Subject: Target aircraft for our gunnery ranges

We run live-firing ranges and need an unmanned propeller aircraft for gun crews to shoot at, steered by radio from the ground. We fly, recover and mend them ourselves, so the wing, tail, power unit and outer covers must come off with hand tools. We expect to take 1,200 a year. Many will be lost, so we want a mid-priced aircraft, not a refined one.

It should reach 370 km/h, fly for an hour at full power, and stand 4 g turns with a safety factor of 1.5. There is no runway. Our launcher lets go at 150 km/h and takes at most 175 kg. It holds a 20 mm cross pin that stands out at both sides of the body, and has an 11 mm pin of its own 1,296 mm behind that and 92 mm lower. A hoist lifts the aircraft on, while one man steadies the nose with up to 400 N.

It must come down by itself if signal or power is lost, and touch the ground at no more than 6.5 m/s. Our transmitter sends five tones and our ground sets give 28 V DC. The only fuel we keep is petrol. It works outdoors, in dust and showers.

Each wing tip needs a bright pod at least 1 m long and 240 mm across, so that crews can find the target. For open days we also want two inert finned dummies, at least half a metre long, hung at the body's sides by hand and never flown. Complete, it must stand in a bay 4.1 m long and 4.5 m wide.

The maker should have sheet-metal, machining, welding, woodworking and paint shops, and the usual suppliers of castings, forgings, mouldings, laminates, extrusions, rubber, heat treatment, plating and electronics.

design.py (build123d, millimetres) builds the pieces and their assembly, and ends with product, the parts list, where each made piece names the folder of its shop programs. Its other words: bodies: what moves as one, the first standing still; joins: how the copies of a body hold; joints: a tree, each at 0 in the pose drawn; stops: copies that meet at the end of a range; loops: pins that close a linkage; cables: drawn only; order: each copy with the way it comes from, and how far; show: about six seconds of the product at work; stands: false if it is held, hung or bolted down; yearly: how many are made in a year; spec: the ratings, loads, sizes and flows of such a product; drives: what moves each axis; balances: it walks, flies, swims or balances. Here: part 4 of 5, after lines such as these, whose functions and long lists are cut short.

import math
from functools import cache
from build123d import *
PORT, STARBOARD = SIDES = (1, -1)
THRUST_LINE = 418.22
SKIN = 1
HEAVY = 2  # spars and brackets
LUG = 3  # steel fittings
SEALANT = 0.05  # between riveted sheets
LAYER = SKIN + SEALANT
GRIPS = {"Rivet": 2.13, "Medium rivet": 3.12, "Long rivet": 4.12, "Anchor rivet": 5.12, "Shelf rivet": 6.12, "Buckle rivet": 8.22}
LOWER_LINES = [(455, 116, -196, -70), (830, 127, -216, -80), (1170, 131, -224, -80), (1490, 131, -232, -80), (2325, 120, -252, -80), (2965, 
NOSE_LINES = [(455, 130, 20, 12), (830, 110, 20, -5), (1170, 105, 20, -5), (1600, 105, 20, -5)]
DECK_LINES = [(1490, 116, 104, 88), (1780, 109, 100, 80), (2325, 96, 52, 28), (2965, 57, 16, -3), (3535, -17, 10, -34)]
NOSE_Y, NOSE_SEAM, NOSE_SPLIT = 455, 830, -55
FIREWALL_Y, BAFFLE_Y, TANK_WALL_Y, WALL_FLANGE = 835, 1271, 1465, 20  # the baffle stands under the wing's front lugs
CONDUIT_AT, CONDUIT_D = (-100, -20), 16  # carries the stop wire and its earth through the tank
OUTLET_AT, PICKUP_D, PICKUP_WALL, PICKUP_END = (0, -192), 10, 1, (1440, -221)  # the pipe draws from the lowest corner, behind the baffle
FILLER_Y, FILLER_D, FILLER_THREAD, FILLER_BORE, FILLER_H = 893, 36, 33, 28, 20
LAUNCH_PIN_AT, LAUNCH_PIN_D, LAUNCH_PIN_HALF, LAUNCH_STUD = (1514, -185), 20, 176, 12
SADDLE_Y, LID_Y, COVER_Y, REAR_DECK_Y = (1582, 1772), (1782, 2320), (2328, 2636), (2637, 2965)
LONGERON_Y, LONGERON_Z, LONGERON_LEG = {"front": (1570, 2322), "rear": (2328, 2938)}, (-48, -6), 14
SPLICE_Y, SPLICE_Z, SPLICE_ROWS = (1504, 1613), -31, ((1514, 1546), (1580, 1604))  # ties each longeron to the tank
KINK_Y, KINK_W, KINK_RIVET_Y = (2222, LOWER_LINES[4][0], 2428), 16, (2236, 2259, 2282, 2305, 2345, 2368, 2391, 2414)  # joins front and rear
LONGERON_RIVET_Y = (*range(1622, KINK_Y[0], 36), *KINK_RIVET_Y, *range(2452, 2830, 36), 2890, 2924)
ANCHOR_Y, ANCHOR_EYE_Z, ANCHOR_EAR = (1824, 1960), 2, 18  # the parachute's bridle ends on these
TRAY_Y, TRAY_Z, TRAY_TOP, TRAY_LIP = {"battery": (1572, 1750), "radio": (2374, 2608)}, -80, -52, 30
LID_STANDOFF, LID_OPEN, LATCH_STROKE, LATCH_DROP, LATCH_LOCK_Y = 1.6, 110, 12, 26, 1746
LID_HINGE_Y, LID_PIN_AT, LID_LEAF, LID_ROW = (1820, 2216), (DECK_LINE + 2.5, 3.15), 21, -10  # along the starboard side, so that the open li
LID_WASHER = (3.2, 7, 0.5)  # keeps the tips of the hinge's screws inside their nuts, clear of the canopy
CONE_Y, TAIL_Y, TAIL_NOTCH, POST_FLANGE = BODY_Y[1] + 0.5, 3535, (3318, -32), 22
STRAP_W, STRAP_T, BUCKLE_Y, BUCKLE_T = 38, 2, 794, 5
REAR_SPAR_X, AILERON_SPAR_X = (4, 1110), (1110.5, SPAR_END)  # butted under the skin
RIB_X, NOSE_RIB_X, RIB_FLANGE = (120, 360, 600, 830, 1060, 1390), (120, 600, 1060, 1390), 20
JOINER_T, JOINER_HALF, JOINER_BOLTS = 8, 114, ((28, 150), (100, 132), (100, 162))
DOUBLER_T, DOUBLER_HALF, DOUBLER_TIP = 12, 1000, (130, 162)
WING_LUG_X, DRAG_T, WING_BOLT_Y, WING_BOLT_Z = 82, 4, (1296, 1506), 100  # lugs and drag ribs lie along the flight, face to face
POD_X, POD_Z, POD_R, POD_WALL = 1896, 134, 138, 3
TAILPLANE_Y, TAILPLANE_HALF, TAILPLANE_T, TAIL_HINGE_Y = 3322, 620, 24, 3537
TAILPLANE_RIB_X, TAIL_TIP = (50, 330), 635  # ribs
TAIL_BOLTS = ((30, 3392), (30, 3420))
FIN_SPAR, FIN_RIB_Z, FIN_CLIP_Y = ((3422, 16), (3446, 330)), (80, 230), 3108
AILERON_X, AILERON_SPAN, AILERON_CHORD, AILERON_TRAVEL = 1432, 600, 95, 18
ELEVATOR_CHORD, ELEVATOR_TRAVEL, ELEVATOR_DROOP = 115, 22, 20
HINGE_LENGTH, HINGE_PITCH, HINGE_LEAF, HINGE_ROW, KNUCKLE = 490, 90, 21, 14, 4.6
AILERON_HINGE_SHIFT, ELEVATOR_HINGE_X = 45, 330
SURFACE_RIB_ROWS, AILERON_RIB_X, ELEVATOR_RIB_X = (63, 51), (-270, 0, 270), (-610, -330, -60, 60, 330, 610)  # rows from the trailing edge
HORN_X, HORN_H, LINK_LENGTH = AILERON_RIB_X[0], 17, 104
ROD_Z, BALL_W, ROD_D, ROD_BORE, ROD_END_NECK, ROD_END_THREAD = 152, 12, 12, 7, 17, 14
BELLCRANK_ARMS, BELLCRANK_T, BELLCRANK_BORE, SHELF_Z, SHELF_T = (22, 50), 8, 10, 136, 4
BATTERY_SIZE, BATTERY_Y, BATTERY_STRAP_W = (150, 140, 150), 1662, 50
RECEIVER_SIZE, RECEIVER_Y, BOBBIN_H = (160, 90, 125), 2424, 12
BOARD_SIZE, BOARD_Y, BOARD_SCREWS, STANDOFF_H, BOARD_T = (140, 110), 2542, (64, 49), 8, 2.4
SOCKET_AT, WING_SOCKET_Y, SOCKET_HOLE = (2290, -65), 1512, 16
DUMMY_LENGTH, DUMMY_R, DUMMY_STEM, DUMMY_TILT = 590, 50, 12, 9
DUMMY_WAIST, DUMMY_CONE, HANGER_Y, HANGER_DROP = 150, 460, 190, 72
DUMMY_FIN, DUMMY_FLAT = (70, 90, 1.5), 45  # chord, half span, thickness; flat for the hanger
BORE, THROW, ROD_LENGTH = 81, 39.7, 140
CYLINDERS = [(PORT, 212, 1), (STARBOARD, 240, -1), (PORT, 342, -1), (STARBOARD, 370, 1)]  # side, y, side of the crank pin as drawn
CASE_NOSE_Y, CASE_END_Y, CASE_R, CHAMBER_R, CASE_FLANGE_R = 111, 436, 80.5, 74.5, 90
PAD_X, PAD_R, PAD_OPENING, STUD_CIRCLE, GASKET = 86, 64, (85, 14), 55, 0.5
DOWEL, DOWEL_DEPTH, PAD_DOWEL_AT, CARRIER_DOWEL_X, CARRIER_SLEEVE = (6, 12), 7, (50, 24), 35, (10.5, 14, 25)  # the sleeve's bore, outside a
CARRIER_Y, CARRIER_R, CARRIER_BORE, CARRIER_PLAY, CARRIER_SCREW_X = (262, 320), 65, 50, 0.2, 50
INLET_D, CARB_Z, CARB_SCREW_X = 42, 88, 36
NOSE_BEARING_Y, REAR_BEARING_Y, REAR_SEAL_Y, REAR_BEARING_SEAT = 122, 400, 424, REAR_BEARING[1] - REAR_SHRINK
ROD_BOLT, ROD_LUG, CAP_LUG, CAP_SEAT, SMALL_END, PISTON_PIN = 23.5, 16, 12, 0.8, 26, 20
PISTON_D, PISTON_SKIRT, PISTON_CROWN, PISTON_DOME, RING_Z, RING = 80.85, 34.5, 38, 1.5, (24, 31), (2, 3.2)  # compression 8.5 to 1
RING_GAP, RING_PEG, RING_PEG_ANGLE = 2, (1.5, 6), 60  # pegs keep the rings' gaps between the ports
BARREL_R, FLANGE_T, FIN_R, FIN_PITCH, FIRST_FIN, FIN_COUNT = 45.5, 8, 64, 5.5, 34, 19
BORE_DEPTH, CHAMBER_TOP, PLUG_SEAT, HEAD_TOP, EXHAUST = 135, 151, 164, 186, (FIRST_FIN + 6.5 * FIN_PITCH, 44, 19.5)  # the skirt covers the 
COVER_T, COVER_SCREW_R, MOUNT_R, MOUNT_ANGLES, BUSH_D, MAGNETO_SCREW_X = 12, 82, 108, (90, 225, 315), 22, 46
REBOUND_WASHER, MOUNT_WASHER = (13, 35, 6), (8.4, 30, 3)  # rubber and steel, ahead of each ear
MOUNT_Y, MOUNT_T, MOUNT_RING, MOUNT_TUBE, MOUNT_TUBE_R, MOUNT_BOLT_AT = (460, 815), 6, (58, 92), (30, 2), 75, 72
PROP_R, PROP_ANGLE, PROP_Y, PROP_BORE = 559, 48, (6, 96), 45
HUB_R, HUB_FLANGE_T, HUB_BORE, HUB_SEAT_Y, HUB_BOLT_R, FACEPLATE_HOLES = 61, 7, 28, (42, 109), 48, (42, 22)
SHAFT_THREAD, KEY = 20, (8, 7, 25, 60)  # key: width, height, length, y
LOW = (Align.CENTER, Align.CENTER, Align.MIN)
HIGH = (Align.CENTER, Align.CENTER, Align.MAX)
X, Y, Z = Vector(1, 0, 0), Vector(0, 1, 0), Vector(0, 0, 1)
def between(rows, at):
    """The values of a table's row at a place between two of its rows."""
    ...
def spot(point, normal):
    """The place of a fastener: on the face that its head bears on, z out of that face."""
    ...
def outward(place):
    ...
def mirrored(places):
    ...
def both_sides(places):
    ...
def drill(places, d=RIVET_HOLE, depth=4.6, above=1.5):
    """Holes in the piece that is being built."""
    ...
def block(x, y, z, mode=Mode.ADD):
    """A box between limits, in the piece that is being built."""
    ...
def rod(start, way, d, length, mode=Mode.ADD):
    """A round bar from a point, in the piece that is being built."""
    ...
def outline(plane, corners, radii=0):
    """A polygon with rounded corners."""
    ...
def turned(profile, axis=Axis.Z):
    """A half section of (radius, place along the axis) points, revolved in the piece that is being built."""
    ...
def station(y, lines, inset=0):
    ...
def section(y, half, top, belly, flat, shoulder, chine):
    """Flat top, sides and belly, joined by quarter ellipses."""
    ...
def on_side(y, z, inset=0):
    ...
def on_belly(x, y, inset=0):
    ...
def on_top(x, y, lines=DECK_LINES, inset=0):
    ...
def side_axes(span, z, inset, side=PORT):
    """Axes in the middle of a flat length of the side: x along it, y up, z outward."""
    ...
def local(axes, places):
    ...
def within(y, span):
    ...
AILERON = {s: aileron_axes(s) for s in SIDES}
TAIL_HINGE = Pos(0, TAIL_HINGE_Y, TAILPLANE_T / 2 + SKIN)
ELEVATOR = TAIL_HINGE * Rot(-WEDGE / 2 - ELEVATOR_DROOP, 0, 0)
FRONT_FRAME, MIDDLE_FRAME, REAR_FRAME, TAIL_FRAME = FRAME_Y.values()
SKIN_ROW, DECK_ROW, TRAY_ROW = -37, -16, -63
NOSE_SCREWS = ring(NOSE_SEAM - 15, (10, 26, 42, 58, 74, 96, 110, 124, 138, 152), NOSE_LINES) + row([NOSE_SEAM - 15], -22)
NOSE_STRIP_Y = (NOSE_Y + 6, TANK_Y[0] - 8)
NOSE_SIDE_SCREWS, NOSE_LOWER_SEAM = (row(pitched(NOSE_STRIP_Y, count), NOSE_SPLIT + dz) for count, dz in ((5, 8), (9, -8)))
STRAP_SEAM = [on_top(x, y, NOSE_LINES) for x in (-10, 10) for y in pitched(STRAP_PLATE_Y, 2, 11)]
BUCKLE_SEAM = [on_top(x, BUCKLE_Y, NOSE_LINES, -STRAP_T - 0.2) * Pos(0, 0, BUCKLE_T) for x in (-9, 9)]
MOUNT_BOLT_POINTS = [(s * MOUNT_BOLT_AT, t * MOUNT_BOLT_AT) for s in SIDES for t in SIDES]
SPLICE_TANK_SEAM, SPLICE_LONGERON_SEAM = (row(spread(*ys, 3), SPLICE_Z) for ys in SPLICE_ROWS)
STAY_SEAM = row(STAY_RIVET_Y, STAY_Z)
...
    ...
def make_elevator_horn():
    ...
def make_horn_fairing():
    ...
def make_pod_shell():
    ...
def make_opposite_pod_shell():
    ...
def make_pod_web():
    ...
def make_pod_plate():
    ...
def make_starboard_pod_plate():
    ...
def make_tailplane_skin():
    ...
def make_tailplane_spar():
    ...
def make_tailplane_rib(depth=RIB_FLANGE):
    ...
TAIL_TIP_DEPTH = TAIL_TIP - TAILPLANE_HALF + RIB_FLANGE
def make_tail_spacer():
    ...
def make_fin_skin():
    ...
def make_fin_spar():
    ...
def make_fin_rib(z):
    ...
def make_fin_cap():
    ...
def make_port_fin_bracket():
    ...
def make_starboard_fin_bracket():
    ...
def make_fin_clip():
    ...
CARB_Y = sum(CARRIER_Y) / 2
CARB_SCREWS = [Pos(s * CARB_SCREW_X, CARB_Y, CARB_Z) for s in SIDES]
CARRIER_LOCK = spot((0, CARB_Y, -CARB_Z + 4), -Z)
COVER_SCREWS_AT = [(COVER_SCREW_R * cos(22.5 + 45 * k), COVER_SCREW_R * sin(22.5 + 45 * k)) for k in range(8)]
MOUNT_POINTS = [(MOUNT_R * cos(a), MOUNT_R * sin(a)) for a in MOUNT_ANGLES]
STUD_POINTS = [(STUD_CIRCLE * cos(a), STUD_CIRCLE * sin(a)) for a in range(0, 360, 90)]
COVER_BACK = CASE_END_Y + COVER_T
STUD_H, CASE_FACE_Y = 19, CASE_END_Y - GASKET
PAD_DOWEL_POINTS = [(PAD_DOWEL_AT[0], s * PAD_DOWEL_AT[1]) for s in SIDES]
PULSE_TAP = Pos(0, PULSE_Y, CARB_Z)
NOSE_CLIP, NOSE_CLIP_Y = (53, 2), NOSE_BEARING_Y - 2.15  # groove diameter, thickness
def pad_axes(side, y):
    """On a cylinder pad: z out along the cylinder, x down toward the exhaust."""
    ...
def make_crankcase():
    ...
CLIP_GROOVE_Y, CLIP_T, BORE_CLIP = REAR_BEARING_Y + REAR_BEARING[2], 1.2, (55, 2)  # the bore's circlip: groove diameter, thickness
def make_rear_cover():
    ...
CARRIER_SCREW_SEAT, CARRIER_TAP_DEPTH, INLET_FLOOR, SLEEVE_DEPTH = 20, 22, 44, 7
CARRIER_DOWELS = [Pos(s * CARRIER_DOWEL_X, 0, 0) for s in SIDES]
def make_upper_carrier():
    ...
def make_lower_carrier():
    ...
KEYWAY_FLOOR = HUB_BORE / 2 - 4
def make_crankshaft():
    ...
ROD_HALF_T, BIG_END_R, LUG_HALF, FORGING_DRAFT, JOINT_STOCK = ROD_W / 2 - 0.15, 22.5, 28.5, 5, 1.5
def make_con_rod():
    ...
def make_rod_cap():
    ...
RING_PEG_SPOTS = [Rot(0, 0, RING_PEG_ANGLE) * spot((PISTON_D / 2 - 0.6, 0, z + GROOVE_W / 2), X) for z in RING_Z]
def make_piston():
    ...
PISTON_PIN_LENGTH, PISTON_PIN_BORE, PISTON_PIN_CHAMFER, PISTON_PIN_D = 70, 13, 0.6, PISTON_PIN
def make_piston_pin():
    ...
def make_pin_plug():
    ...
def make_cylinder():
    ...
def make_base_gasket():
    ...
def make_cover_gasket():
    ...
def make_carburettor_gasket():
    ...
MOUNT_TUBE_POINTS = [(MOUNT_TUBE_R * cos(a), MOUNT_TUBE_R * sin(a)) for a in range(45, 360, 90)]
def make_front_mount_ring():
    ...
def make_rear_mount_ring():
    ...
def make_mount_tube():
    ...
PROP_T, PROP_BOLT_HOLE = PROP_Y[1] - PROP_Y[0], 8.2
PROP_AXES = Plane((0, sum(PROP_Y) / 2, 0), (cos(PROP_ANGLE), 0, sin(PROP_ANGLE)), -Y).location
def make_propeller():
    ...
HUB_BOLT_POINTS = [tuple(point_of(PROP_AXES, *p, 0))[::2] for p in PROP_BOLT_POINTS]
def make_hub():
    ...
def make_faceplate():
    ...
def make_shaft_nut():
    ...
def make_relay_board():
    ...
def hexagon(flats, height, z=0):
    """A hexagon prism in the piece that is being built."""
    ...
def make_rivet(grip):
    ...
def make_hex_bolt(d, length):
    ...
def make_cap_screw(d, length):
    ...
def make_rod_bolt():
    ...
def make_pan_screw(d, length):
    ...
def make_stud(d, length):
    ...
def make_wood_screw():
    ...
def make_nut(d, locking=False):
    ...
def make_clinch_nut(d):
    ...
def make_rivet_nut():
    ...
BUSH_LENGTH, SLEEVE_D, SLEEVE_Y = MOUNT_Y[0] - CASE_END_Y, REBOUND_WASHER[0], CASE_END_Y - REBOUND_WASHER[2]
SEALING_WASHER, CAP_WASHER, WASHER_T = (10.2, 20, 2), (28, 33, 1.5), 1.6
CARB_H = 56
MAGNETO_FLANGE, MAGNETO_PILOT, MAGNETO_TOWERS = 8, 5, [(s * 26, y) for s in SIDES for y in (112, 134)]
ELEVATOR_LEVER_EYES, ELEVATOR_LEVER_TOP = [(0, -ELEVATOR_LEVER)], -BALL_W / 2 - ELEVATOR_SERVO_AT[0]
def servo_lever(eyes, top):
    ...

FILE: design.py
def make_elevator_lever():
    return servo_lever(ELEVATOR_LEVER_EYES, ELEVATOR_LEVER_TOP)


BALL_D = 11


def make_rod_end():
    with BuildPart() as eye:  # its shank along x, its bore along z
        Cylinder(8, 6)
        rod((5, 0, 0), X, 6, 8)
        rod((11, 0, 0), X, 8, ROD_END_NECK + ROD_END_THREAD - 11)
        rod((ROD_END_NECK - 4, 0, 0), X, 11, 4)  # jam nut
        Sphere(BALL_D / 2 + 0.02, mode=Mode.SUBTRACT)
    return eye.part


def make_rod_end_ball():
    with BuildPart() as ball:
        Sphere(BALL_D / 2)
        Cylinder(3.85, BALL_W)
        Hole(2.52)
    return ball.part


def hinge_knuckles(length, count, moving, d):
    """Every other knuckle of a hinge along x, with its bore or pin, in the piece that is being built; yields the span of each, for the tongue to its leaf."""
    pitch = length / count
    for k in range(int(moving), count, 2):
        x = -length / 2 + k * pitch
        rod((x + 0.1, 0, 0), X, d, pitch - 0.2)
        yield x + 0.1, x + pitch - 0.1
    if moving:
        rod((-length / 2, 0, 0), X, 2.26, length, Mode.SUBTRACT)
    else:
        rod((-length / 2 + 0.1, 0, 0), X, 2.2, length - 0.2)


def make_hinge_leaf(moving):
    way = 1 if moving else -1
    with BuildPart() as leaf:
        block((-HINGE_LENGTH / 2, HINGE_LENGTH / 2), (way * 2.8, way * HINGE_LEAF), (SKIN_TOP + SEALANT, 0))
        for span in hinge_knuckles(HINGE_LENGTH, 7, moving, KNUCKLE):
            block(span, (0, way * 3), (SKIN_TOP + SEALANT, 0))
        drill([Pos(x, way * HINGE_ROW, 0) for x in HINGE_HOLES])
    return leaf.part


LID_HINGE_LENGTH = LID_HINGE_Y[1] - LID_HINGE_Y[0]


def make_lid_hinge_leaf(moving):
    skin, way = -LID_PIN_AT[1], 1 if moving else -1
    seat = skin - LID_TOP + SEALANT if moving else skin
    with BuildPart() as leaf:  # about its pin, which is the torsion bar
        block((-LID_HINGE_LENGTH / 2, LID_HINGE_LENGTH / 2), (way * 2.8, way * LID_LEAF), (seat, seat + SKIN))
        for x0, x1 in hinge_knuckles(LID_HINGE_LENGTH, len(LID_HINGE_ROW), moving, 5):
            block((x0, x1), (0, way * 3), (seat, seat + SKIN))
            if moving:  # stop lug, which lies on the other leaf when the lid is open
                with Locations(Rot(-LID_OPEN, 0, 0) * Pos((x0 + x1) / 2, -3, skin + SKIN)):
                    Box(x1 - x0, 6, 1.5, align=LOW)
        drill(local(LID_HINGE, LID_HINGE_SEAM if moving else LID_LEAF_SEAM), depth=2, above=0.5)
    return leaf.part


def make_latch_body():
    with BuildPart() as body:  # on the frame's web, pointing forward
        block((-36, 36), (-5, 0), (-9, 9))
        rod((0, 0, 0), -Y, 38, 63)
        rod((0, LATCH_LOCK_Y - LATCH_AT.Y, 0), Z, 9, 22)  # ground lock
        rod((0, 0, 0), -Y, 8.1, 30 + LATCH_STROKE, Mode.SUBTRACT)
        drill(local(Pos(LATCH_AT), LATCH_SCREWS), 4, 7)
    return body.part


def make_latch_bolt():
    with BuildPart() as bolt:
        rod((0, -30, 0), Y, 8, 41)
        chamfer(bolt.edges().sort_by(Axis.Y)[-1], 1.5)
    return bolt.part


PACK_Y = (FRONT_FRAME + 36, LID_Y[1] - 4)


def make_parachute_pack():
    def end(y):
        half, top, belly, flat, shoulder, chine = station(y, DECK_LINES)
        return section(y, half - LONGERON_LEG - 4, top - 9, belly + SKIN, flat - 18, shoulder - 12, chine)

    with BuildPart() as pack:
        add(Solid.make_loft([end(y) for y in PACK_Y], ruled=True))
        extrude(outline(Plane.YZ, [(y, between(LOWER_LINES, y)[1] + dz) for y, dz in ((1800, -5), (2324, -5), (2324, 6), (1800, 6))]), 8, both=True, mode=Mode.SUBTRACT)
    return pack.part


BATTERY_POSTS = {s: (s * 50, 50, BATTERY_SIZE[2]) for s in SIDES}  # plus to starboard


def make_battery():
    with BuildPart() as battery:
        with BuildSketch():
            RectangleRounded(*BATTERY_SIZE[:2], 5)
        extrude(amount=BATTERY_SIZE[2])
        fillet(battery.faces().sort_by(Axis.Z)[-1].edges(), 3)
        with BuildSketch(Plane.XY.offset(BATTERY_SIZE[2] - 4)):  # the lid's two ridges, between which the strap lies
            with GridLocations(1, BATTERY_STRAP_W + 6.2, 1, 2):
                Rectangle(BATTERY_SIZE[0] - 12, 6)
        extrude(amount=7)
        with Locations(*BATTERY_POSTS.values()):
            Cylinder(4, 10, align=LOW)
    return battery.part


def make_battery_fuse():
    with BuildPart() as fuse:
        Box(20, 20, 14, align=LOW)
        Cylinder(4, 11, align=LOW, mode=Mode.SUBTRACT)
    return fuse.part


def make_receiver():
    with BuildPart() as receiver:
        with BuildSketch():
            RectangleRounded(*RECEIVER_SIZE[:2], 6)
        extrude(amount=RECEIVER_SIZE[2])
        for x, d in ((-40, 11), (30, 18)):  # aerial socket, supply and command plug
            rod((x, 20, RECEIVER_SIZE[2]), Z, d, 14)
        drill([spot((p.position.X, p.position.Y - RECEIVER_Y, 0), -Z) for p in BOBBIN_SPOTS], 4, 12)
    return receiver.part


def make_bobbin():
    with BuildPart() as bobbin:
        Cylinder(7.5, BOBBIN_H, align=LOW)
        rod((0, 0, -8), Z, 4, BOBBIN_H + 16)
    return bobbin.part


def make_switch():
    with BuildPart() as switch:  # the panel's underside at z = 0
        Box(16, 28, 15, align=HIGH)
        Cylinder(6, 10, align=LOW)
        rod((0, 0, 8), (0, 0.18, 1), 4, 18)
    return switch.part


def make_grommet():
    with BuildPart() as grommet:
        turned([(2, -1.5), (5, -1.5), (5, 0), (4, 0), (4, SKIN), (5, SKIN), (5, SKIN + 1.5), (2, SKIN + 1.5)])
    return grommet.part


def make_panel_nut(d):
    with BuildPart() as nut:
        hexagon(d + 3, 2.5)
        Hole(d / 2)
    return nut.part


def make_socket():
    with BuildPart() as socket:  # its flange on the panel, the thread through it
        turned([(0, -4), (5.5, -4), (5.5, 3), (10, 3), (10, 0), (SOCKET_HOLE / 2, 0), (SOCKET_HOLE / 2, -13), (0, -13)])
    return socket.part


def make_wing_plug():
    with BuildPart() as plug:
        turned([(0, -4), (5.5, -4), (5.5, 3), (9, 3), (9, 20), (5, 26), (0, 26)])
    return plug.part


# Assembly. Each step notes where its copies lie, in the aircraft's axes, and what they move with.

HERE = Location()
PLACES, BODIES = {}, {"airframe": []}


def copies(piece, places, body=None):
    known = PLACES.setdefault(piece, [])
    names = [f"{piece}-{len(known) + k + 1}" for k in range(len(places))]
    known += places
    BODIES.setdefault(body or "airframe", []).extend(names)
    return names


def step(names, way, travel, **more):
    return [{"put": names, "from": [round(c, 4) for c in Vector(way).normalized()], "travel": travel, **more}]


def put(piece, way, travel, *places, body=None, **more):
    return step(copies(piece, list(places or [HERE]), body), way, travel, **more)


def reach_in(piece, places, travel, aside):
    """Fasteners that come from the side, each its own way, and then along their axis."""
    return [{"put": [name], "path": [list(outward(p) * travel), list(way)]} for name, p, way in zip(copies(piece, places), places, aside)]


def fasten(piece, places, travel=30, body=None):
    """Fasteners, each along its own axis."""
    ways = {}
    for name, place in zip(copies(piece, places, body), places):
        ways.setdefault(tuple(round(c, 2 if "ivet" in piece else 3) for c in outward(place)), []).append(name)
    return [s for way, names in ways.items() for s in step(names, way, travel)]


def group(name, steps, way, travel, **more):
    return [{"group": name, "steps": steps}, *step([f"@{name}"], way, travel, **more)]


def behind(places, depth):
    """Places of the nuts for these bolts, through so much work."""
    return [p * Pos(0, 0, -depth) * Rot(180, 0, 0) for p in places]


def flipped(place):
    """The place on the other side for a piece that is symmetric in its own x."""
    plane, flip = Plane(place), lambda v: Vector(-v.X, v.Y, v.Z)
    return Plane(flip(plane.origin), -flip(plane.x_dir), flip(plane.z_dir)).location


def along_y(y, x=0, z=0):
    return spot((x, y, z), Y)


SIDE_NAME = {PORT: "port", STARBOARD: "starboard"}


def sided(side, places):
    return places if side == PORT else mirrored(places)


def piston_steps(k, side, y, throw):
    """A rod goes in through its pad, and its cap through the pad opposite; its piston is fitted to it afterwards."""
    rod_axes = Plane((throw * THROW, y, 0), X * side, Y).location
    piston = Plane((throw * THROW + side * ROD_LENGTH, y, 0), -Z, X * side).location
    arm, slide, out = f"rod {k}", f"piston {k}", X * side
    return (put("Big-end cage", out, 150, rod_axes, body=arm) + put("Con rod", out, 200, rod_axes, body=arm) + put("Big-end cage", -out, 150, rod_axes * Rot(0, 0, 180), body=arm)
            + put("Rod cap", -out, 160, rod_axes, body=arm) + fasten("Rod bolt", [rod_axes * spot((-CAP_LUG + CAP_SEAT, s * ROD_BOLT, 0), -X) for s in SIDES], 40, arm)), (
        put("Small-end bearing", -Y, 20, rod_axes * Pos(ROD_LENGTH, 0, -ROD_HALF_T), body=arm)
        + group(f"piston {k}", put("Piston", out, 10, piston, body=slide) + fasten("Ring peg", [piston * p * Pos(0, 0, -RING_PEG[1]) for p in RING_PEG_SPOTS], 10, slide)
                + put("Piston ring", out, 30, *[piston * Pos(0, 0, z + 0.02) * Rot(0, 0, RING_PEG_ANGLE) for z in RING_Z], body=slide), out, 80)
        + group(f"pin {k}", put("Piston pin", -Y, 10, piston * Rot(90, 0, 0), body=slide)
                + fasten("Pin plug", [piston * spot((0, s * PISTON_PIN_LENGTH / 2, 0), Y * s) for s in SIDES], 10, slide), -Y, 82))

def cylinder_steps(side, y):
    pad = pad_axes(side, y)
    foot, out = pad * Pos(0, 0, GASKET), X * side
    return (fasten("Dowel", [pad * Pos(*p, -DOWEL[1] / 2) for p in PAD_DOWEL_POINTS], 15) + put("Base gasket", out, 150, pad) + fasten("Cylinder stud", [pad * Pos(*p, STUD_H) for p in STUD_POINTS], 40) + put("Cylinder", out, 150, foot)
            + reach_in("Lock nut M8", [foot * Pos(*p, FLANGE_T) for p in STUD_POINTS], 11, [Z * -120, Z * -120, Z * 200, Z * -120]) + put("Spark plug", out, 30, foot * Pos(0, 0, PLUG_SEAT)))


def engine_steps():
    spin, carrier = "propeller", Pos(0, CARB_Y, 0)
    cages = [carrier * Plane((0, 0, 0), Z * s, Y).location for s in SIDES]
    crank = (put("Crankshaft", Y, 10, body=spin) + put("Centre cage", Z, 60, cages[0]) + put("Centre cage", -Z, 60, cages[1]) + put("Upper carrier", Z, 100, carrier)
             + put("Dowel", -Z, 15, *[carrier * p * Pos(0, 0, -DOWEL[1] / 2) for p in CARRIER_DOWELS]) + put("Lower carrier", -Z, 100, carrier * Rot(0, 180, 0))
             + fasten("Carrier screw", [carrier * Pos(s * CARRIER_SCREW_X, 0, CARRIER_SCREW_SEAT) for s in SIDES], 70))
    steps = (put("Crankcase", Y, 10) + put("Nose bearing", -Y, 40, along_y(NOSE_BEARING_Y)) + put("Nose circlip", -Y, 20, along_y(NOSE_CLIP_Y + 0.1)) + group("crank", crank, Y, 450)
             + put("Carrier sleeve", -Z, 30, Pos(0, CARB_Y, SLEEVE_DEPTH - CARRIER_R - CARRIER_SLEEVE[2] - 0.6)) + fasten("Pulse nipple", [PULSE_TAP])
             + fasten("Sealing washer", [CARRIER_LOCK]) + fasten("Carrier lock bolt", [CARRIER_LOCK * Pos(0, 0, SEALING_WASHER[2])], 50)
             + put("Nose seal", -Y, 110, along_y(CASE_NOSE_Y)) + put("Cover gasket", Y, 80, Pos(0, CASE_FACE_Y, 0)) + put("Rear cover", Y, 80) + fasten("Bolt M6x25", [along_y(COVER_BACK, *p) for p in COVER_SCREWS_AT])
             + step(copies("Rear bearing outer ring", [along_y(REAR_BEARING_Y)]) + copies("Rear bearing inner ring", [along_y(REAR_BEARING_Y)], spin), Y, 70)
             + put("Circlip", Y, 60, along_y(CLIP_GROOVE_Y + 0.05), body=spin) + put("Bore circlip", Y, 60, along_y(CLIP_GROOVE_Y + 0.05)) + put("Rear seal", Y, 50, along_y(REAR_SEAL_Y)))
    rods, pistons = zip(*[piston_steps(k, *c) for k, c in enumerate(CYLINDERS, 1)])
    steps += sum(rods, [])
    steps += sum(pistons, [])
    for side, y, _ in CYLINDERS:
        steps += cylinder_steps(side, y)
    back = Pos(0, COVER_BACK, 0)
    return (steps + step(copies("Magneto", [back]) + copies("Magneto coupling", [back], spin), Y, 40) + fasten("Bolt M6x20", [along_y(COVER_BACK + MAGNETO_FLANGE, s * MAGNETO_SCREW_X) for s in SIDES], 22)
            + put("Carburettor gasket", Z, 20, Pos(0, CARB_Y, CARB_Z)) + put("Carburettor", Z, 20, Pos(0, CARB_Y, CARB_Z + GASKET))
            + fasten("Carburettor bolt", [p * Pos(0, 0, GASKET + CARB_H) for p in CARB_SCREWS], 80)
            + [s for p in MOUNT_POINTS for s in step(copies("Rubber bush", [along_y(CASE_END_Y, *p)]) + copies("Bush sleeve", [along_y(SLEEVE_Y, *p)]), Y, 36)]
            + reach_in("Rebound washer", [spot((x, CASE_END_Y, z), -Y) for x, z in MOUNT_POINTS], 8, ROUND_THE_CASE))


def propeller_steps():
    spin, bolts = "propeller", [along_y(PROP_Y[1] + HUB_FLANGE_T, *p) for p in HUB_BOLT_POINTS]
    steps = (put("Hub", Y, 10, body=spin) + put("Propeller", -Y, 110, PROP_AXES, body=spin) + put("Faceplate", -Y, 20, PROP_AXES * Pos(0, 0, PROP_T / 2), body=spin)
             + fasten("Washer M8", bolts, 10, spin) + fasten("Propeller bolt", [p * Pos(0, 0, WASHER_T) for p in bolts], 130, spin)
             + fasten("Washer M8", behind(bolts, PROP_Y[1] + HUB_FLANGE_T), 20, spin) + fasten("Lock nut M8", behind(bolts, PROP_Y[1] + HUB_FLANGE_T + WASHER_T), 18, spin))
    return put("Key", Z, 10, Pos(0, KEY[3], KEYWAY_FLOOR), body=spin) + group("propeller", steps, -Y, 110) + put("Shaft nut", -Y, 60, body=spin)


def wing_lug_places():
    return [Pos(s * (WING_LUG_X + DRAG_T / 2), 0, 0) for s in SIDES]


def socket_steps(place):
    return fasten("Socket", [place]) + fasten("Socket nut", behind([place], SKIN), 14)


def tank_steps():
    walls = put("Firewall", Z, 10) + put("Pick-up pipe", Y, 20) + put("Baffle", PICKUP_PATH[2] - PICKUP_PATH[1], 200)
    steps = (put("Lower tank shell", Z, 10) + put("Launch pin", X, 360, spot((0, *LAUNCH_PIN_AT), X)) + group("walls", walls, Z, 200) + put("Firewall doubler", Z, 200) + put("Tank wall", Z, 200)
             + put("Conduit", -Y, 700, along_y(FIREWALL_Y - 10, *CONDUIT_AT)) + put("Mount boss", -Y, 40, *[spot((x, FIREWALL_Y, z), -Y) for x, z in MOUNT_BOLT_POINTS])
             + put("Outlet boss", -Y, 40, spot((OUTLET_AT[0], FIREWALL_Y, OUTLET_AT[1]), -Y)) + put("Upper tank shell", Z, 160) + put("Skid", -Z, 20)
             + fasten("Filler neck", [FILLER]) + fasten("Side boss", [SIDE_BOSS]) + put("Wing lug", Z, 30, *wing_lug_places()))
    return steps + socket_steps(WING_SOCKET) + fasten("Cap washer", [FILLER * Pos(0, 0, FILLER_H)]) + fasten("Filler cap", [FILLER * Pos(0, 0, FILLER_H + 0.8 * CAP_WASHER[2])]) + fasten("Hose union", [spot((OUTLET_AT[0], FIREWALL_Y - BOSS_H, OUTLET_AT[1]), -Y)])


def mount_steps():
    steps = put("Rear mount ring", Y, 10, Pos(0, MOUNT_Y[1] - MOUNT_T, 0)) + put("Mount tube", -Y, 20, *[along_y(MOUNT_Y[0] + MOUNT_T, *p) for p in MOUNT_TUBE_POINTS]) + put("Front mount ring", -Y, 20, Pos(0, MOUNT_Y[0], 0))
    return group("mount", steps, -Y, 40) + reach_in("Bolt M8x20", [spot((x, MOUNT_Y[1] - MOUNT_T, z), -Y) for x, z in MOUNT_BOLT_POINTS], 40, [Vector(x, 0, z) * 2 for x, z in MOUNT_BOLT_POINTS])


def rod_places(name, side=PORT):
    """A push rod's tube, its two eyes, and the balls in them; a ball's z points to its bolt's head."""
    ends = [Vector(side * p.X, p.Y, p.Z) for p in RODS[name]]
    pins = {"Aileron rod": (Z, Z), "Aileron link": (Z, Plane(AILERON[side]).x_dir), "Elevator rod": (X, X)}[name]
    way = (ends[1] - ends[0]).normalized()
    eyes = [Plane(p, way * s, pin - way * pin.dot(way)).location for p, pin, s in zip(ends, pins, SIDES)]
    return spot(ends[0] + way * ROD_END_NECK, way), eyes, [spot(p, pin) for p, pin in zip(ends, pins)]


def push_rod(name, body, between_bodies, side=PORT):
    tube, eyes, balls = rod_places(name, side)
    steps = put(name, Z, 10, tube, body=body)
    for eye, ball, other in zip(eyes, balls, between_bodies):
        steps += step(copies("Rod end", [eye], body) + copies("Rod end ball", [ball], other), -Plane(eye).x_dir, 20)
    return steps


def ball_bolts(name, side=PORT):
    return [ball * Pos(0, 0, BALL_W / 2) for ball in rod_places(name, side)[2]]


def horn_bolt(place, body):
    return fasten("Lever bolt", [place], 30, body) + fasten("Lock nut M5", behind([place], BALL_W + HEAVY), 12, body)


def servo_steps(place, sheet, lever, body, angle=0):
    return step(copies("Servo", [place]) + copies(lever, [place * Rot(0, 0, angle)], body), outward(place), 40) + fasten("Screw M4x10", [place * p for p in servo_screws(sheet)], 12)


def hinge(fixed, moving, body):
    return step(copies("Hinge leaf", [fixed]) + copies("Moving hinge leaf", [moving], body), outward(fixed), 20)


def radio_tray_steps():
    return (put("Radio tray", Z, 10) + fasten("Standoff", [p * Pos(0, 0, STANDOFF_H) * Rot(180, 0, 0) for p in STANDOFF_SPOTS], 10) + fasten("Clinch nut M4", behind(RELAY_BOX_SCREWS, 2 * SKIN), 5)
            + group("receiver", put("Receiver", Z, 10, Pos(0, RECEIVER_Y, TRAY_FLOOR + BOBBIN_H)) + put("Bobbin", -Z, 12, *BOBBIN_SPOTS), Z, 20) + fasten("Lock nut M4", behind(BOBBIN_SPOTS, SKIN), 10))


def longeron_steps(side):
    hand, out = SIDE_NAME[side], X * side
    steps = (put(f"{hand.capitalize()} front longeron", out, 10) + put("Bridle anchor", -out, 30, anchor_axes(side)) + fasten("Long rivet", [p for p in ANCHOR_SEAM if p.position.X * side > 0])
             + put("Kink splice", -out, 30, Pos(0, 0, SKIN_ROW) * Rot(0, 90 - 90 * side, 0)) + put(f"{hand.capitalize()} rear longeron", out, 30))
    return group(f"{hand} longerons", steps, out, 30)


def longeron_rivet_steps():
    """The row along each longeron also takes the anchors, the splices and the lid's hinge; each stack has its rivet."""
    rivets, by_grip = {}, {round(grip): name for name, grip in GRIPS.items()}
    for side in SIDES:
        for y in LONGERON_RIVET_Y:
            leaf, plate = SKIN * (side == STARBOARD and y in LID_HINGE_ROW), LUG * (within(y, ANCHOR_Y) or y in KINK_RIVET_Y)
            rivets.setdefault(by_grip[2 * SKIN + leaf + plate], []).extend(sided(side, [on_side(y, SKIN_ROW, -leaf)]))
    return [s for name, places in rivets.items() for s in fasten(name, places)]


def rear_fuselage_steps():
    latch = Pos(LATCH_AT)
    steps = put("Front frame", Z, 10) + put("Middle frame", Z, 10) + put("Rear frame", Z, 10) + put("Tail frame", Z, 10)
    steps += longeron_steps(PORT) + longeron_steps(STARBOARD)
    steps += (group("battery tray", put("Battery tray", Z, 10) + fasten("Clinch nut M5", behind(BATTERY_SCREWS, 2 * SKIN), 5), -Z, 60) + group("radio tray", radio_tray_steps(), -Z, 200)
              + put("Body skin", -Z, 260) + put("Keel", -Z, 20) + put("Launch shoe", -Z, 20)
              + step(copies("Lid hinge", [LID_HINGE]) + copies("Lid hinge leaf", [LID_HINGE], "lid"), -X, 20) + longeron_rivet_steps()
              + fasten("Rivet", [p for seams in (FRAME_SEAMS, TRAY_SEAMS) for seam in seams.values() for p in seam]) + fasten("Medium rivet", KEEL_SEAM + SHOE_SEAM)
              + socket_steps(EXTERNAL_SOCKET)
              + reach_in("Switch", SWITCHES, -50, [Z * 250] * 2) + fasten("Switch nut", [p * Pos(0, 0, SKIN) for p in SWITCHES])
              + step(copies("Latch", [latch]) + copies("Latch bolt", [latch], "latch bolt"), -Y, 20) + fasten("Screw M4x6", LATCH_SCREWS, 10)
              + [{"group": "elevator servo", "steps": put("Servo bracket", Z, 10) + servo_steps(ELEVATOR_SERVO, HEAVY, "Elevator lever", "elevator lever", -90 - ELEVATOR_LEVER_ANGLE)},
                 {"put": ["@elevator servo"], "path": [[20, 0, 0], [0, 0, 120]]}]
              + fasten("Medium rivet", SERVO_BRACKET_SEAM) + fasten("Long rivet", [p for p in STAY_SEAM if p.position.X < 0]) + fasten("Rivet", [p for p in STAY_SEAM if p.position.X > 0])
              + put("Port tail cone", X, 120) + put("Tail post", -X, 60) + put("Grommet", Y, 6, along_y(TAIL_Y - SKIN, 0, AERIAL_Z))
              + group("tailplane seat", put("Tailplane seat", Z, 10) + fasten("Clinch nut M6", behind(TAIL_BOLT_SPOTS, HEAVY + TAILPLANE_T + SKIN), 6), -X, 100)
              + [s for name in CONE_STRAPS for s in put(name, -X, 60, cone_strap_axes(name))]
              + put("Starboard tail cone", -X, 120) + put("Fin clip", Z, 20) + fasten("Rivet", CONE_SEAM + POST_SEAM + SEAT_SEAM + CLIP_SEAM + sum(CONE_STRAP_SEAMS.values(), []))
              + group("elevator rod", push_rod("Elevator rod", "elevator rod", ("elevator lever", "elevator")), ELEVATOR_EYE - ELEVATOR_LEVER_EYE, 900) + fasten("Lever bolt", ball_bolts("Elevator rod")[:1], 20, "elevator lever")
              + put("Rear deck", Z, 120) + fasten("Sheet screw", REAR_DECK_SCREWS + REAR_DECK_SIDE_SCREWS))
    return steps


def surface_steps(kind, axes, chord_length, seams, ribs, body):
    """A control surface with its ribs, which are riveted to the underside first."""
    return (put(f"{kind} shell", Z, 10, axes, body=body) + [s for rib, xs in ribs.items() for s in put(rib, outward(axes), 30, *[axes * Pos(x, chord_length, 0) for x in xs], body=body)]
            + fasten("Rivet", [axes * p for p in seams[4]], body=body) + put(f"{kind} top", outward(axes), 10, axes, body=body))


def tail_steps():
    tip = TAILPLANE_HALF - RIB_FLANGE / 2
    plane = (put("Tailplane skin", Z, 10) + put("Tailplane rib", Y, 230, *[Pos(s * (x + RIB_FLANGE / 2), 0, 0) for s in SIDES for x in TAILPLANE_RIB_X[::-1]])
             + put("Tail spacer", Y, 160, *[Pos(s * TAIL_BOLTS[0][0], TAIL_BOLTS[0][1], 0) for s in SIDES]) + put("Tail spacer", Y, 160, *[Pos(s * TAIL_BOLTS[1][0], TAIL_BOLTS[1][1], 0) for s in SIDES])
             + put("Tailplane spar", Y, 30) + put("Tailplane tip", X, 30, Pos(tip, 0, 0) * Rot(0, 180, 0)) + put("Tailplane tip", -X, 30, Pos(-tip, 0, 0)) + fasten("Rivet", TAILPLANE_RIB_SEAM + TAILPLANE_SPAR_SEAM))
    hinges, plain, ribs, edge = ([ELEVATOR * p for p in seam] for seam in ELEVATOR_SEAMS[:4])
    elevator = (surface_steps("Elevator", ELEVATOR, ELEVATOR_CHORD, ELEVATOR_SEAMS, {"Surface rib": ELEVATOR_RIB_X, "Horn rib": [HORN_RIB_X]}, "elevator")
                + fasten("Rivet", plain + ribs + edge + [ELEVATOR * p for p in HORN_RIB_SEAM], body="elevator")
                + put("Elevator horn", -outward(ELEVATOR * ELEVATOR_BELLY), 10, ELEVATOR * ELEVATOR_BELLY, body="elevator") + fasten("Long rivet", [ELEVATOR * p for p in ELEVATOR_HORN_SEAM], body="elevator"))
    for s in SIDES:
        plane += hinge(TAIL_HINGE * Pos(s * ELEVATOR_HINGE_X, 0, 0), ELEVATOR * Pos(s * ELEVATOR_HINGE_X, 0, 0), "elevator")
    plane += fasten("Medium rivet", TAIL_HINGE_SEAM) + group("elevator", elevator, Plane(ELEVATOR).y_dir, 40) + fasten("Medium rivet", hinges, body="elevator")
    lean = Vector(0, FIN_SPAR[0][0] - FIN_SPAR[1][0], FIN_SPAR[0][1] - FIN_SPAR[1][1])
    fin = (put("Fin skin", Z, 10) + fasten("Rivet", FIN_EDGE_SEAM) + put("Upper fin rib", -Z, 260) + put("Lower fin rib", -Z, 110) + put("Fin spar", lean, 340) + put("Fin cap", Z, 30)
           + put("Port fin bracket", X, 10) + put("Starboard fin bracket", -X, 10) + fasten("Long rivet", FIN_BRACKET_SEAM) + fasten("Rivet", FIN_SPAR_SEAM + FIN_CAP_SEAM + [p for seam in FIN_RIB_SEAMS.values() for p in seam]))
    return (group("tailplane", plane, Z, 100) + horn_bolt(ball_bolts("Elevator rod")[1], "elevator") + group("fin", fin, Z, 50) + fasten("Tail bolt", TAIL_BOLT_SPOTS, 40) + fasten("Sheet screw", FIN_CLIP_SCREWS))


def bellcrank_steps(side):
    name, at = f"{SIDE_NAME[side]} bellcrank", Pos(side * BELLCRANK_AT.X, BELLCRANK_AT.Y, SHELF_Z)
    top = at * Pos(0, 0, PIVOT_TOP)
    steps = (put("Bellcrank shelf", Z, 10, Pos(side * BELLCRANK_AT.X, 0, 0)) + fasten("Clinch nut M6", behind([at], SHELF_T), 6) + put("Pivot post", Z, 10, at)
             + put("Bellcrank", Z, 10, at * Pos(0, 0, POST_H + 0.05 + BELLCRANK_T / 2) * Rot(0, 90 - 90 * side, 0), body=name) + put("Pivot washer", Z, 10, top) + fasten("Bolt M6x20", [top * Pos(0, 0, 1.6)]))
    return group(name, steps, Y, 30) + fasten("Shelf rivet", sided(side, SHELF_SEAM))


def wing_half_steps(side):
    hand, out, axes = SIDE_NAME[side], X * side, AILERON[side]
    band = lambda x: Pos(0 if side == PORT else -2 * x - RIB_FLANGE, 0, 0)
    rod_steps, rod_bolts = push_rod("Aileron rod", f"{hand} rod", ("aileron lever", f"{hand} bellcrank"), side), ball_bolts("Aileron rod", side)
    link_steps, link_bolts = push_rod("Aileron link", f"{hand} link", (f"{hand} bellcrank", f"{hand} aileron"), side), ball_bolts("Aileron link", side)
    rib = lambda k, x: put(f"Rib {k}", Y, 20, band(x)) + fasten("Medium rivet", sided(side, RIB_FOOT_SEAMS[x]))
    ribs = [rib(k, x) for k, x in enumerate(RIB_X, 1)]
    # Nose ribs and rear spars are riveted into the skin in a cradle. The wing tapers, so the skin goes on freely and closes only at the end.
    skin = (put(f"{hand.capitalize()} wing skin", Z, 10) + [s for k, x in list(enumerate(NOSE_RIB_X, 1))[::-1] for s in put(f"Nose rib {k}", -out, x + 40, band(x))]
            + put(f"{hand.capitalize()} aileron spar", -out, 1750) + put(f"{hand.capitalize()} rear spar", -out, 1150)
            + fasten("Rivet", sided(side, REAR_SPAR_SEAM + TRAILING_SEAM + [p for seam in NOSE_RIB_SEAMS.values() for p in seam])))
    steps = (sum(ribs[:-1], []) + bellcrank_steps(side) + group(f"{hand} rod", rod_steps, Vector(side * (ROD_EYE - LEVER_EYE).X, (ROD_EYE - LEVER_EYE).Y, 0), 1200)
             + fasten("Lever bolt", rod_bolts[:1], 20, "aileron lever") + fasten("Lever bolt", rod_bolts[1:], 20, f"{hand} bellcrank") + ribs[-1]
             + group(f"{hand} skin", skin, out, 1800) + fasten("Long rivet", sided(side, REAR_LUG_SEAM)) + put(f"{hand.capitalize()} tip rib", out, 30) + fasten("Medium rivet", sided(side, SPAR_SEAM))
             + fasten("Rivet", sided(side, TIP_SEAM + [p for seam in RIB_SEAMS.values() for p in seam]))
             + put(f"{hand.capitalize()} pod plate", out, 10) + fasten("Medium rivet", sided(side, POD_PLATE_SEAM)))
    body = f"{hand} aileron"
    hinges, plain, ribs, edge = (sided(side, [AILERON[PORT] * p for p in seam]) for seam in AILERON_SEAMS[:4])
    horn, leaf = axes * Pos(side * HORN_X, 0, 0), axes * Pos(side * AILERON_HINGE_SHIFT, 0, 0)
    aileron = (surface_steps("Aileron", axes, AILERON_CHORD, AILERON_SEAMS, {"Surface rib": AILERON_RIB_X}, body) + put("Aileron horn", outward(axes), 10, horn, body=body)
               + fasten("Rivet", ribs[2:] + edge, body=body) + fasten("Long rivet", [p * Pos(0, 0, SEALANT + HEAVY) for p in plain + ribs[:2]], body=body))
    return (steps + hinge(leaf, leaf, body) + fasten("Medium rivet", sided(side, WING_HINGE_SEAM)) + group(body, aileron, Plane(axes).y_dir, 40) + fasten("Medium rivet", hinges, body=body)
            + group(f"{hand} link", link_steps, Z, 40) + fasten("Lever bolt", link_bolts[:1], 30, f"{hand} bellcrank") + horn_bolt(link_bolts[1], body)
            + put("Horn fairing", outward(axes), 40, horn) + fasten("Sheet screw", sided(side, FAIRING_SCREWS)))


def wing_steps():
    nuts = both_sides([spot((WING_LUG_X - DRAG_T, y, WING_BOLT_Z), -X) for y in WING_BOLT_Y])
    centre = (put("Spar joiner", Y, 10) + put("Drag rib", Y, 10, *[Pos(s * DRAG_X, 0, 0) for s in SIDES]) + put("Rear lug", -Z, 10, REAR_LUG, flipped(REAR_LUG)) + fasten("Weld nut", nuts, 10))
    inner, outer = [p for p in JOINER_SPOTS if abs(p.position.X) < 40], [p for p in JOINER_SPOTS if abs(p.position.X) > 40]
    bolts = (("Bolt M6x35", inner, HEAVY + JOINER_T + LUG), ("Bolt M6x30", outer, HEAVY + JOINER_T), ("Bolt M6x25", DOUBLER_SPOTS, HEAVY))
    return (centre + put("Port spar", -Y, 10) + put("Starboard spar", -Y, 10) + put("Spar doubler", -Y, 40)
            + group("aileron servo", put("Servo tray", Z, 10) + servo_steps(AILERON_SERVO, LUG, "Aileron lever", "aileron lever"), Y, 20)
            + [s for bolt, places, stack in bolts for s in fasten(bolt, [p * Pos(0, 0, DOUBLER_T) for p in places], 40) + fasten("Lock nut M6", behind(places, stack), 14)]
            + wing_half_steps(PORT) + wing_half_steps(STARBOARD) + put("Centre strap", -Y, 200) + fasten("Long rivet", both_sides(STRAP_WING_SEAM)) + fasten("Rivet", both_sides(STRAP_NOSE_SEAM)))


def wing_bolt_steps():
    places = both_sides([spot((WING_LUG_X + DRAG_T, y, WING_BOLT_Z), X) for y in WING_BOLT_Y])
    return reach_in("Wing bolt", places, 80, [Vector(0, -200, -400)] * len(places))

def pod_steps(side):
    axes = Pos(side * POD_X, 0, POD_Z) * Rot(0, 90 - 90 * side, 0)
    up = outward(axes)
    steps = (put("Pod web", Z, 10, axes) + put("Pod shell", up, 20, axes) + put("Opposite pod shell", -up, 20, axes * Rot(0, 180, 0)) + fasten("Rivet nut", [axes * p for p in POD_NUT_SPOTS], 15))
    return group(f"{SIDE_NAME[side]} pod", steps, X * side, 40) + fasten("Screw M5x12", sided(side, POD_SCREWS), 14)


def dummy_steps(side):
    axes = Pos(side * DUMMY_X, *LAUNCH_PIN_AT) * Rot(-DUMMY_TILT, 0, 0) * Pos(0, -HANGER_Y, -HANGER_DROP)
    fins, turn = axes * Pos(0, DUMMY_LENGTH - DUMMY_FIN[0] / 2, 0), Pos(0, HANGER_Y, 0) * Rot(0, 0, 90 + 90 * side) * Pos(0, -HANGER_Y, 0)
    steps = (put("Dummy", Z, 10, axes) + put("Dummy fin", Plane(axes).y_dir, 80, fins * Rot(0, 45, 0)) + put("Dummy fin", Plane(axes).y_dir, 80, fins * Rot(0, -45, 0) * Rot(0, 0, 180))
             + put("Hanger", outward(axes), 10, axes * turn) + fasten("Wood screw", [axes * p for p in HANGER_SCREWS]))
    return group(f"{SIDE_NAME[side]} dummy", steps, X * side, 40) + fasten("Lock nut M12", [spot((side * (LAUNCH_PIN_HALF + HEAVY), *LAUNCH_PIN_AT), X * side)], 22)


def nose_steps():
    lower = (put("Lower nose", Z, 10) + put("Nose strip", -X, 10, side_axes(NOSE_STRIP_Y, NOSE_SPLIT, LAYER)) + put("Nose strip", X, 10, side_axes(NOSE_STRIP_Y, NOSE_SPLIT, LAYER, STARBOARD)) + fasten("Rivet", NOSE_LOWER_SEAM))
    buckle = on_top(0, BUCKLE_Y, NOSE_LINES, -STRAP_T - 0.2)
    upper = (put("Upper nose", Z, 10) + [{"put": copies("Lifting strap", [HERE]), "in_place": "threaded"}] + put("Strap plate", -Z, 10, STRAP_PLATE) + fasten("Anchor rivet", STRAP_SEAM)
             + put("Buckle", Z, 10, Plane(buckle.position, X, outward(buckle)).location) + fasten("Buckle rivet", BUCKLE_SEAM))
    return group("lower nose", lower, -Z, 200) + group("upper nose", upper, Z, 200) + fasten("Sheet screw", NOSE_SIDE_SCREWS + NOSE_SCREWS)


def splice_steps():
    places = [side_axes(SPLICE_Y, SPLICE_Z, 2 * LAYER, s) * Rot(0, 0, 90 - 90 * s) for s in SIDES]
    return ([{"put": [name], "path": [[-30 * s, 0, 0], [0, 120, 0], [0, 0, 250]]} for name, s in zip(copies("Longeron splice", places), SIDES)]
            + fasten("Long rivet", SPLICE_TANK_SEAM + SPLICE_LONGERON_SEAM))


def equipment_steps():
    box, board = Pos(0, BOARD_Y, TRAY_FLOOR), Pos(0, BOARD_Y, TRAY_Z + STANDOFF_H)
    return (put("Relay board", Z, 100, board) + fasten("Screw M3x6", [p * Pos(0, 0, STANDOFF_H + BOARD_T) for p in STANDOFF_SPOTS]) + put("Relay cover", Z, 100, box) + fasten("Screw M4x6", RELAY_BOX_SCREWS)
            + put("Battery", Z, 100, Pos(0, BATTERY_Y, TRAY_FLOOR)) + put("Battery strap", Z, 160, Pos(0, BATTERY_Y, TRAY_FLOOR)) + fasten("Screw M5x8", BATTERY_SCREWS)
            + put("Battery fuse", Z, 20, Pos(0, BATTERY_Y, TRAY_FLOOR) * Pos(BATTERY_POSTS[STARBOARD])) + put("Lock nut M8", Z, 20, Pos(0, BATTERY_Y, TRAY_FLOOR) * Pos(BATTERY_POSTS[PORT]))
            + put("Parachute pack", Z, 380))


def deck_steps():
    seal = on_top(0, LID_SEAL_Y, inset=LAYER)
    lid = put("Parachute lid", Z, 10, body="lid") + fasten("Clinch nut M3", behind(LID_HINGE_SEAM, LAYER + SKIN), 5, "lid") + put("Lid catch", -Z, 10, body="lid") + fasten("Medium rivet", CATCH_SEAM, body="lid")
    return (put("Lid seal", Z, 10, Plane(seal.position, X, outward(seal)).location)
            + group("lid", lid, Z, 140, aside={"Latch bolt-1": [0, -LATCH_STROKE, 0]})            + fasten("Washer M3", LID_HINGE_SEAM, 10, "lid") + fasten("Screw M3x4", [p * Pos(0, 0, LID_WASHER[2]) for p in LID_HINGE_SEAM], 30, "lid")
            + put("Equipment cover", Z, 140) + fasten("Sheet screw", COVER_SCREWS) + put("Saddle deck", Z, 140) + fasten("Sheet screw", SADDLE_SCREWS))


ENGINE_BOLTS = [spot((x, SLEEVE_Y - MOUNT_WASHER[2], z), -Y) for x, z in MOUNT_POINTS]
ROUND_THE_CASE = [Z * math.copysign(100, z) for _, z in MOUNT_POINTS]
ORDER = (tank_steps() + group("rear fuselage", rear_fuselage_steps(), on_belly(0, 2000).position - on_belly(0, 1900).position, 120) + fasten("Rivet", TANK_SEAM) + splice_steps()
         + equipment_steps() + deck_steps() + tail_steps()
         + mount_steps() + group("engine", engine_steps(), -Y, 200) + reach_in("Mount washer", [p * Pos(0, 0, -MOUNT_WASHER[2]) for p in ENGINE_BOLTS], 2, ROUND_THE_CASE) + reach_in("Engine bolt", ENGINE_BOLTS, 52, ROUND_THE_CASE)
         + fasten("Lock nut M8", behind(ENGINE_BOLTS, MOUNT_Y[0] + MOUNT_T - SLEEVE_Y + MOUNT_WASHER[2]), 18) + nose_steps() + propeller_steps()
         + fasten("Wing plug", [WING_SOCKET]) + group("wing", wing_steps(), Z, 60) + wing_bolt_steps() + pod_steps(PORT) + pod_steps(STARBOARD) + dummy_steps(PORT) + dummy_steps(STARBOARD))


def placed(name, piece):
    return [Pos(0, 0, THRUST_LINE) * place * piece for place in PLACES[name]]


if __name__ == "__main__":
    assembly = Compound(children=[
        *placed("Upper nose", make_upper_nose()),  # Upper nose
        *placed("Lower nose", make_lower_nose()),  # Lower nose
        *placed("Nose strip", make_nose_strip()),  # Nose strip
        *placed("Upper tank shell", make_upper_tank_shell()),  # Upper tank shell
        *placed("Lower tank shell", make_lower_tank_shell()),  # Lower tank shell
        *placed("Firewall", make_firewall()),  # Firewall
        *placed("Firewall doubler", make_firewall_doubler()),  # Firewall doubler
        *placed("Baffle", make_baffle()),  # Baffle
        *placed("Tank wall", make_tank_wall()),  # Tank wall
        *placed("Conduit", make_conduit()),  # Conduit
        *placed("Pick-up pipe", make_pickup_pipe()),  # Pick-up pipe
        *placed("Filler neck", make_filler_neck()),  # Filler neck
        *placed("Filler cap", make_filler_cap()),  # Filler cap
        *placed("Side boss", make_side_boss()),  # Side boss
        *placed("Mount boss", make_mount_boss()),  # Mount boss
        *placed("Outlet boss", make_outlet_boss()),  # Outlet boss
        *placed("Launch pin", make_launch_pin()),  # Launch pin
        *placed("Wing lug", make_wing_lug()),  # Wing lug
        *placed("Skid", make_skid()),  # Skid
        *placed("Keel", make_keel()),  # Keel
        *placed("Launch shoe", make_launch_shoe()),  # Launch shoe
        *placed("Body skin", make_body_skin()),  # Body skin
        *placed("Saddle deck", make_saddle_deck()),  # Saddle deck
        *placed("Parachute lid", make_parachute_lid()),  # Parachute lid
        *placed("Equipment cover", make_equipment_cover()),  # Equipment cover
        *placed("Rear deck", make_rear_deck()),  # Rear deck
        *placed("Port tail cone", make_port_tail_cone()),  # Port tail cone
        *placed("Starboard tail cone", make_starboard_tail_cone()),  # Starboard tail cone
        *placed("Front frame", make_front_frame()),  # Front frame
        *placed("Middle frame", make_middle_frame()),  # Middle frame
        *placed("Rear frame", make_rear_frame()),  # Rear frame
        *placed("Tail frame", make_tail_frame()),  # Tail frame
        *placed("Tail post", make_tail_post()),  # Tail post
        *placed("Port front longeron", make_port_front_longeron()),  # Port front longeron
        *placed("Port rear longeron", make_port_rear_longeron()),  # Port rear longeron
        *placed("Starboard front longeron", make_starboard_front_longeron()),  # Starboard front longeron
        *placed("Starboard rear longeron", make_starboard_rear_longeron()),  # Starboard rear longeron
        *placed("Longeron splice", make_longeron_splice()),  # Longeron splice
        *placed("Kink splice", make_kink_splice()),  # Kink splice
        *placed("Bridle anchor", make_bridle_anchor()),  # Bridle anchor
        *placed("Belly strap", make_cone_strap("Belly strap")),  # Belly strap
        *placed("Spine strap", make_cone_strap("Spine strap")),  # Spine strap
        *placed("Battery tray", make_battery_tray()),  # Battery tray
        *placed("Radio tray", make_radio_tray()),  # Radio tray
        *placed("Tailplane seat", make_tailplane_seat()),  # Tailplane seat
        *placed("Battery strap", make_battery_strap()),  # Battery strap
        *placed("Relay cover", make_relay_cover()),  # Relay cover
        *placed("Relay board", make_relay_board()),  # Relay board
        *placed("Lid catch", make_lid_catch()),  # Lid catch
        *placed("Lid seal", make_lid_seal()),  # Lid seal
        *placed("Strap plate", make_strap_plate()),  # Strap plate
        *placed("Dummy", make_dummy()),  # Dummy
        *placed("Dummy fin", make_dummy_fin()),  # Dummy fin
        *placed("Hanger", make_hanger()),  # Hanger
        *placed("Port wing skin", make_port_wing_skin()),  # Port wing skin
        *placed("Starboard wing skin", make_starboard_wing_skin()),  # Starboard wing skin
        *placed("Port spar", make_port_spar()),  # Port spar
        *placed("Starboard spar", make_starboard_spar()),  # Starboard spar
        *placed("Port rear spar", make_port_rear_spar()),  # Port rear spar
        *placed("Starboard rear spar", make_starboard_rear_spar()),  # Starboard rear spar
        *placed("Port aileron spar", make_port_rear_spar(AILERON_SPAR_X)),  # Port aileron spar
        *placed("Starboard aileron spar", make_starboard_rear_spar(AILERON_SPAR_X)),  # Starboard aileron spar
        *placed("Rib 1", make_rib(RIB_X[0])),  # Rib 1
        *placed("Rib 2", make_rib(RIB_X[1])),  # Rib 2
        *placed("Rib 3", make_rib(RIB_X[2])),  # Rib 3
        *placed("Rib 4", make_rib(RIB_X[3])),  # Rib 4
        *placed("Rib 5", make_rib(RIB_X[4])),  # Rib 5
        *placed("Rib 6", make_rib(RIB_X[5])),  # Rib 6
        *placed("Nose rib 1", make_nose_rib(NOSE_RIB_X[0])),  # Nose rib 1
        *placed("Nose rib 2", make_nose_rib(NOSE_RIB_X[1])),  # Nose rib 2
        *placed("Nose rib 3", make_nose_rib(NOSE_RIB_X[2])),  # Nose rib 3
        *placed("Nose rib 4", make_nose_rib(NOSE_RIB_X[3])),  # Nose rib 4
        *placed("Port tip rib", make_port_tip_rib()),  # Port tip rib
        *placed("Starboard tip rib", make_starboard_tip_rib()),  # Starboard tip rib
        *placed("Centre strap", make_centre_strap()),  # Centre strap
        *placed("Spar joiner", make_spar_joiner()),  # Spar joiner
        *placed("Drag rib", make_drag_rib()),  # Drag rib
        *placed("Spar doubler", make_spar_doubler()),  # Spar doubler
        *placed("Rear lug", make_rear_lug()),  # Rear lug
        *placed("Servo tray", make_servo_tray()),  # Servo tray
        *placed("Servo bracket", make_servo_bracket()),  # Servo bracket
        *placed("Bellcrank shelf", make_bellcrank_shelf()),  # Bellcrank shelf
        *placed("Bellcrank", make_bellcrank()),  # Bellcrank
        *placed("Pivot post", make_pivot_post()),  # Pivot post
        *placed("Aileron rod", make_push_rod("Aileron rod")),  # Aileron rod
        *placed("Aileron link", make_push_rod("Aileron link")),  # Aileron link
        *placed("Elevator rod", make_push_rod("Elevator rod")),  # Elevator rod
        *placed("Aileron top", make_aileron_top()),  # Aileron top
        *placed("Aileron shell", make_aileron_shell()),  # Aileron shell
        *placed("Elevator top", make_elevator_top()),  # Elevator top
        *placed("Elevator shell", make_elevator_shell()),  # Elevator shell
        *placed("Surface rib", make_surface_rib()),  # Surface rib
        *placed("Horn rib", make_horn_rib()),  # Horn rib
        *placed("Aileron horn", make_aileron_horn()),  # Aileron horn
        *placed("Elevator horn", make_elevator_horn()),  # Elevator horn
        *placed("Horn fairing", make_horn_fairing()),  # Horn fairing
        *placed("Pod shell", make_pod_shell()),  # Pod shell
        *placed("Opposite pod shell", make_opposite_pod_shell()),  # Opposite pod shell
        *placed("Pod web", make_pod_web()),  # Pod web
        *placed("Port pod plate", make_pod_plate()),  # Port pod plate
        *placed("Starboard pod plate", make_starboard_pod_plate()),  # Starboard pod plate
        *placed("Tailplane skin", make_tailplane_skin()),  # Tailplane skin
        *placed("Tailplane spar", make_tailplane_spar()),  # Tailplane spar
        *placed("Tailplane rib", make_tailplane_rib()),  # Tailplane rib
        *placed("Tailplane tip", make_tailplane_rib(TAIL_TIP_DEPTH)),  # Tailplane tip
        *placed("Tail spacer", make_tail_spacer()),  # Tail spacer
        *placed("Fin skin", make_fin_skin()),  # Fin skin
        *placed("Fin spar", make_fin_spar()),  # Fin spar
        *placed("Lower fin rib", make_fin_rib(FIN_RIB_Z[0])),  # Lower fin rib
        *placed("Upper fin rib", make_fin_rib(FIN_RIB_Z[1])),  # Upper fin rib
        *placed("Fin cap", make_fin_cap()),  # Fin cap
        *placed("Port fin bracket", make_port_fin_bracket()),  # Port fin bracket
        *placed("Starboard fin bracket", make_starboard_fin_bracket()),  # Starboard fin bracket
        *placed("Fin clip", make_fin_clip()),  # Fin clip
        *placed("Crankcase", make_crankcase()),  # Crankcase
        *placed("Rear cover", make_rear_cover()),  # Rear cover
        *placed("Upper carrier", make_upper_carrier()),  # Upper carrier
        *placed("Lower carrier", make_lower_carrier()),  # Lower carrier
        *placed("Crankshaft", make_crankshaft()),  # Crankshaft
        *placed("Con rod", make_con_rod()),  # Con rod
        *placed("Rod cap", make_rod_cap()),  # Rod cap
        *placed("Piston", make_piston()),  # Piston
        *placed("Piston pin", make_piston_pin()),  # Piston pin
        *placed("Pin plug", make_pin_plug()),  # Pin plug
        *placed("Cylinder", make_cylinder()),  # Cylinder
        *placed("Base gasket", make_base_gasket()),  # Base gasket
        *placed("Cover gasket", make_cover_gasket()),  # Cover gasket
        *placed("Carburettor gasket", make_carburettor_gasket()),  # Carburettor gasket
        *placed("Front mount ring", make_front_mount_ring()),  # Front mount ring
        *placed("Rear mount ring", make_rear_mount_ring()),  # Rear mount ring
        *placed("Mount tube", make_mount_tube()),  # Mount tube
        *placed("Propeller", make_propeller()),  # Propeller
        *placed("Hub", make_hub()),  # Hub
        *placed("Faceplate", make_faceplate()),  # Faceplate
        *placed("Shaft nut", make_shaft_nut()),  # Shaft nut
        *placed("Rivet", make_rivet(GRIPS["Rivet"])),  # Rivet
        *placed("Medium rivet", make_rivet(GRIPS["Medium rivet"])),  # Medium rivet
        *placed("Long rivet", make_rivet(GRIPS["Long rivet"])),  # Long rivet
        *placed("Anchor rivet", make_rivet(GRIPS["Anchor rivet"])),  # Anchor rivet
        *placed("Shelf rivet", make_rivet(GRIPS["Shelf rivet"])),  # Shelf rivet
        *placed("Buckle rivet", make_rivet(GRIPS["Buckle rivet"])),  # Buckle rivet
        *placed("Rivet nut", make_rivet_nut()),  # Rivet nut
        *placed("Sheet screw", make_pan_screw(3.5, 6.5)),  # Sheet screw
        *placed("Wood screw", make_wood_screw()),  # Wood screw
        *placed("Screw M3x4", make_pan_screw(3, 4)),  # Screw M3x4
        *placed("Screw M3x6", make_pan_screw(3, 6)),  # Screw M3x6
        *placed("Screw M4x6", make_pan_screw(4, 6)),  # Screw M4x6
        *placed("Screw M4x10", make_pan_screw(4, 10)),  # Screw M4x10
        *placed("Screw M5x8", make_pan_screw(5, 8)),  # Screw M5x8
        *placed("Screw M5x12", make_pan_screw(5, 12)),  # Screw M5x12
        *placed("Lever bolt", make_hex_bolt(5, 20)),  # Lever bolt
        *placed("Bolt M6x20", make_hex_bolt(6, 20)),  # Bolt M6x20
        *placed("Bolt M6x25", make_hex_bolt(6, 25)),  # Bolt M6x25
        *placed("Bolt M6x30", make_hex_bolt(6, 30)),  # Bolt M6x30
        *placed("Bolt M6x35", make_hex_bolt(6, 35)),  # Bolt M6x35
        *placed("Tail bolt", make_hex_bolt(6, 35)),  # Tail bolt
        *placed("Carburettor bolt", make_hex_bolt(6, 70)),  # Carburettor bolt
        *placed("Bolt M8x20", make_hex_bolt(8, 20)),  # Bolt M8x20
        *placed("Wing bolt", make_hex_bolt(8, 16)),  # Wing bolt
        *placed("Engine bolt", make_hex_bolt(8, 50)),  # Engine bolt
        *placed("Propeller bolt", make_hex_bolt(8, 120)),  # Propeller bolt
        *placed("Carrier lock bolt", make_hex_bolt(10, 45)),  # Carrier lock bolt
        *placed("Rod bolt", make_rod_bolt()),  # Rod bolt
        *placed("Carrier screw", make_cap_screw(6, 35)),  # Carrier screw
        *placed("Cylinder stud", make_stud(8, 35)),  # Cylinder stud
        *placed("Lock nut M4", make_nut(4, True)),  # Lock nut M4
        *placed("Lock nut M5", make_nut(5)),  # Lock nut M5
        *placed("Lock nut M6", make_nut(6, True)),  # Lock nut M6
        *placed("Lock nut M8", make_nut(8, True)),  # Lock nut M8
        *placed("Weld nut", make_nut(8)),  # Weld nut
        *placed("Lock nut M12", make_nut(12, True)),  # Lock nut M12
        *placed("Clinch nut M3", make_clinch_nut(3)),  # Clinch nut M3
        *placed("Clinch nut M4", make_clinch_nut(4)),  # Clinch nut M4
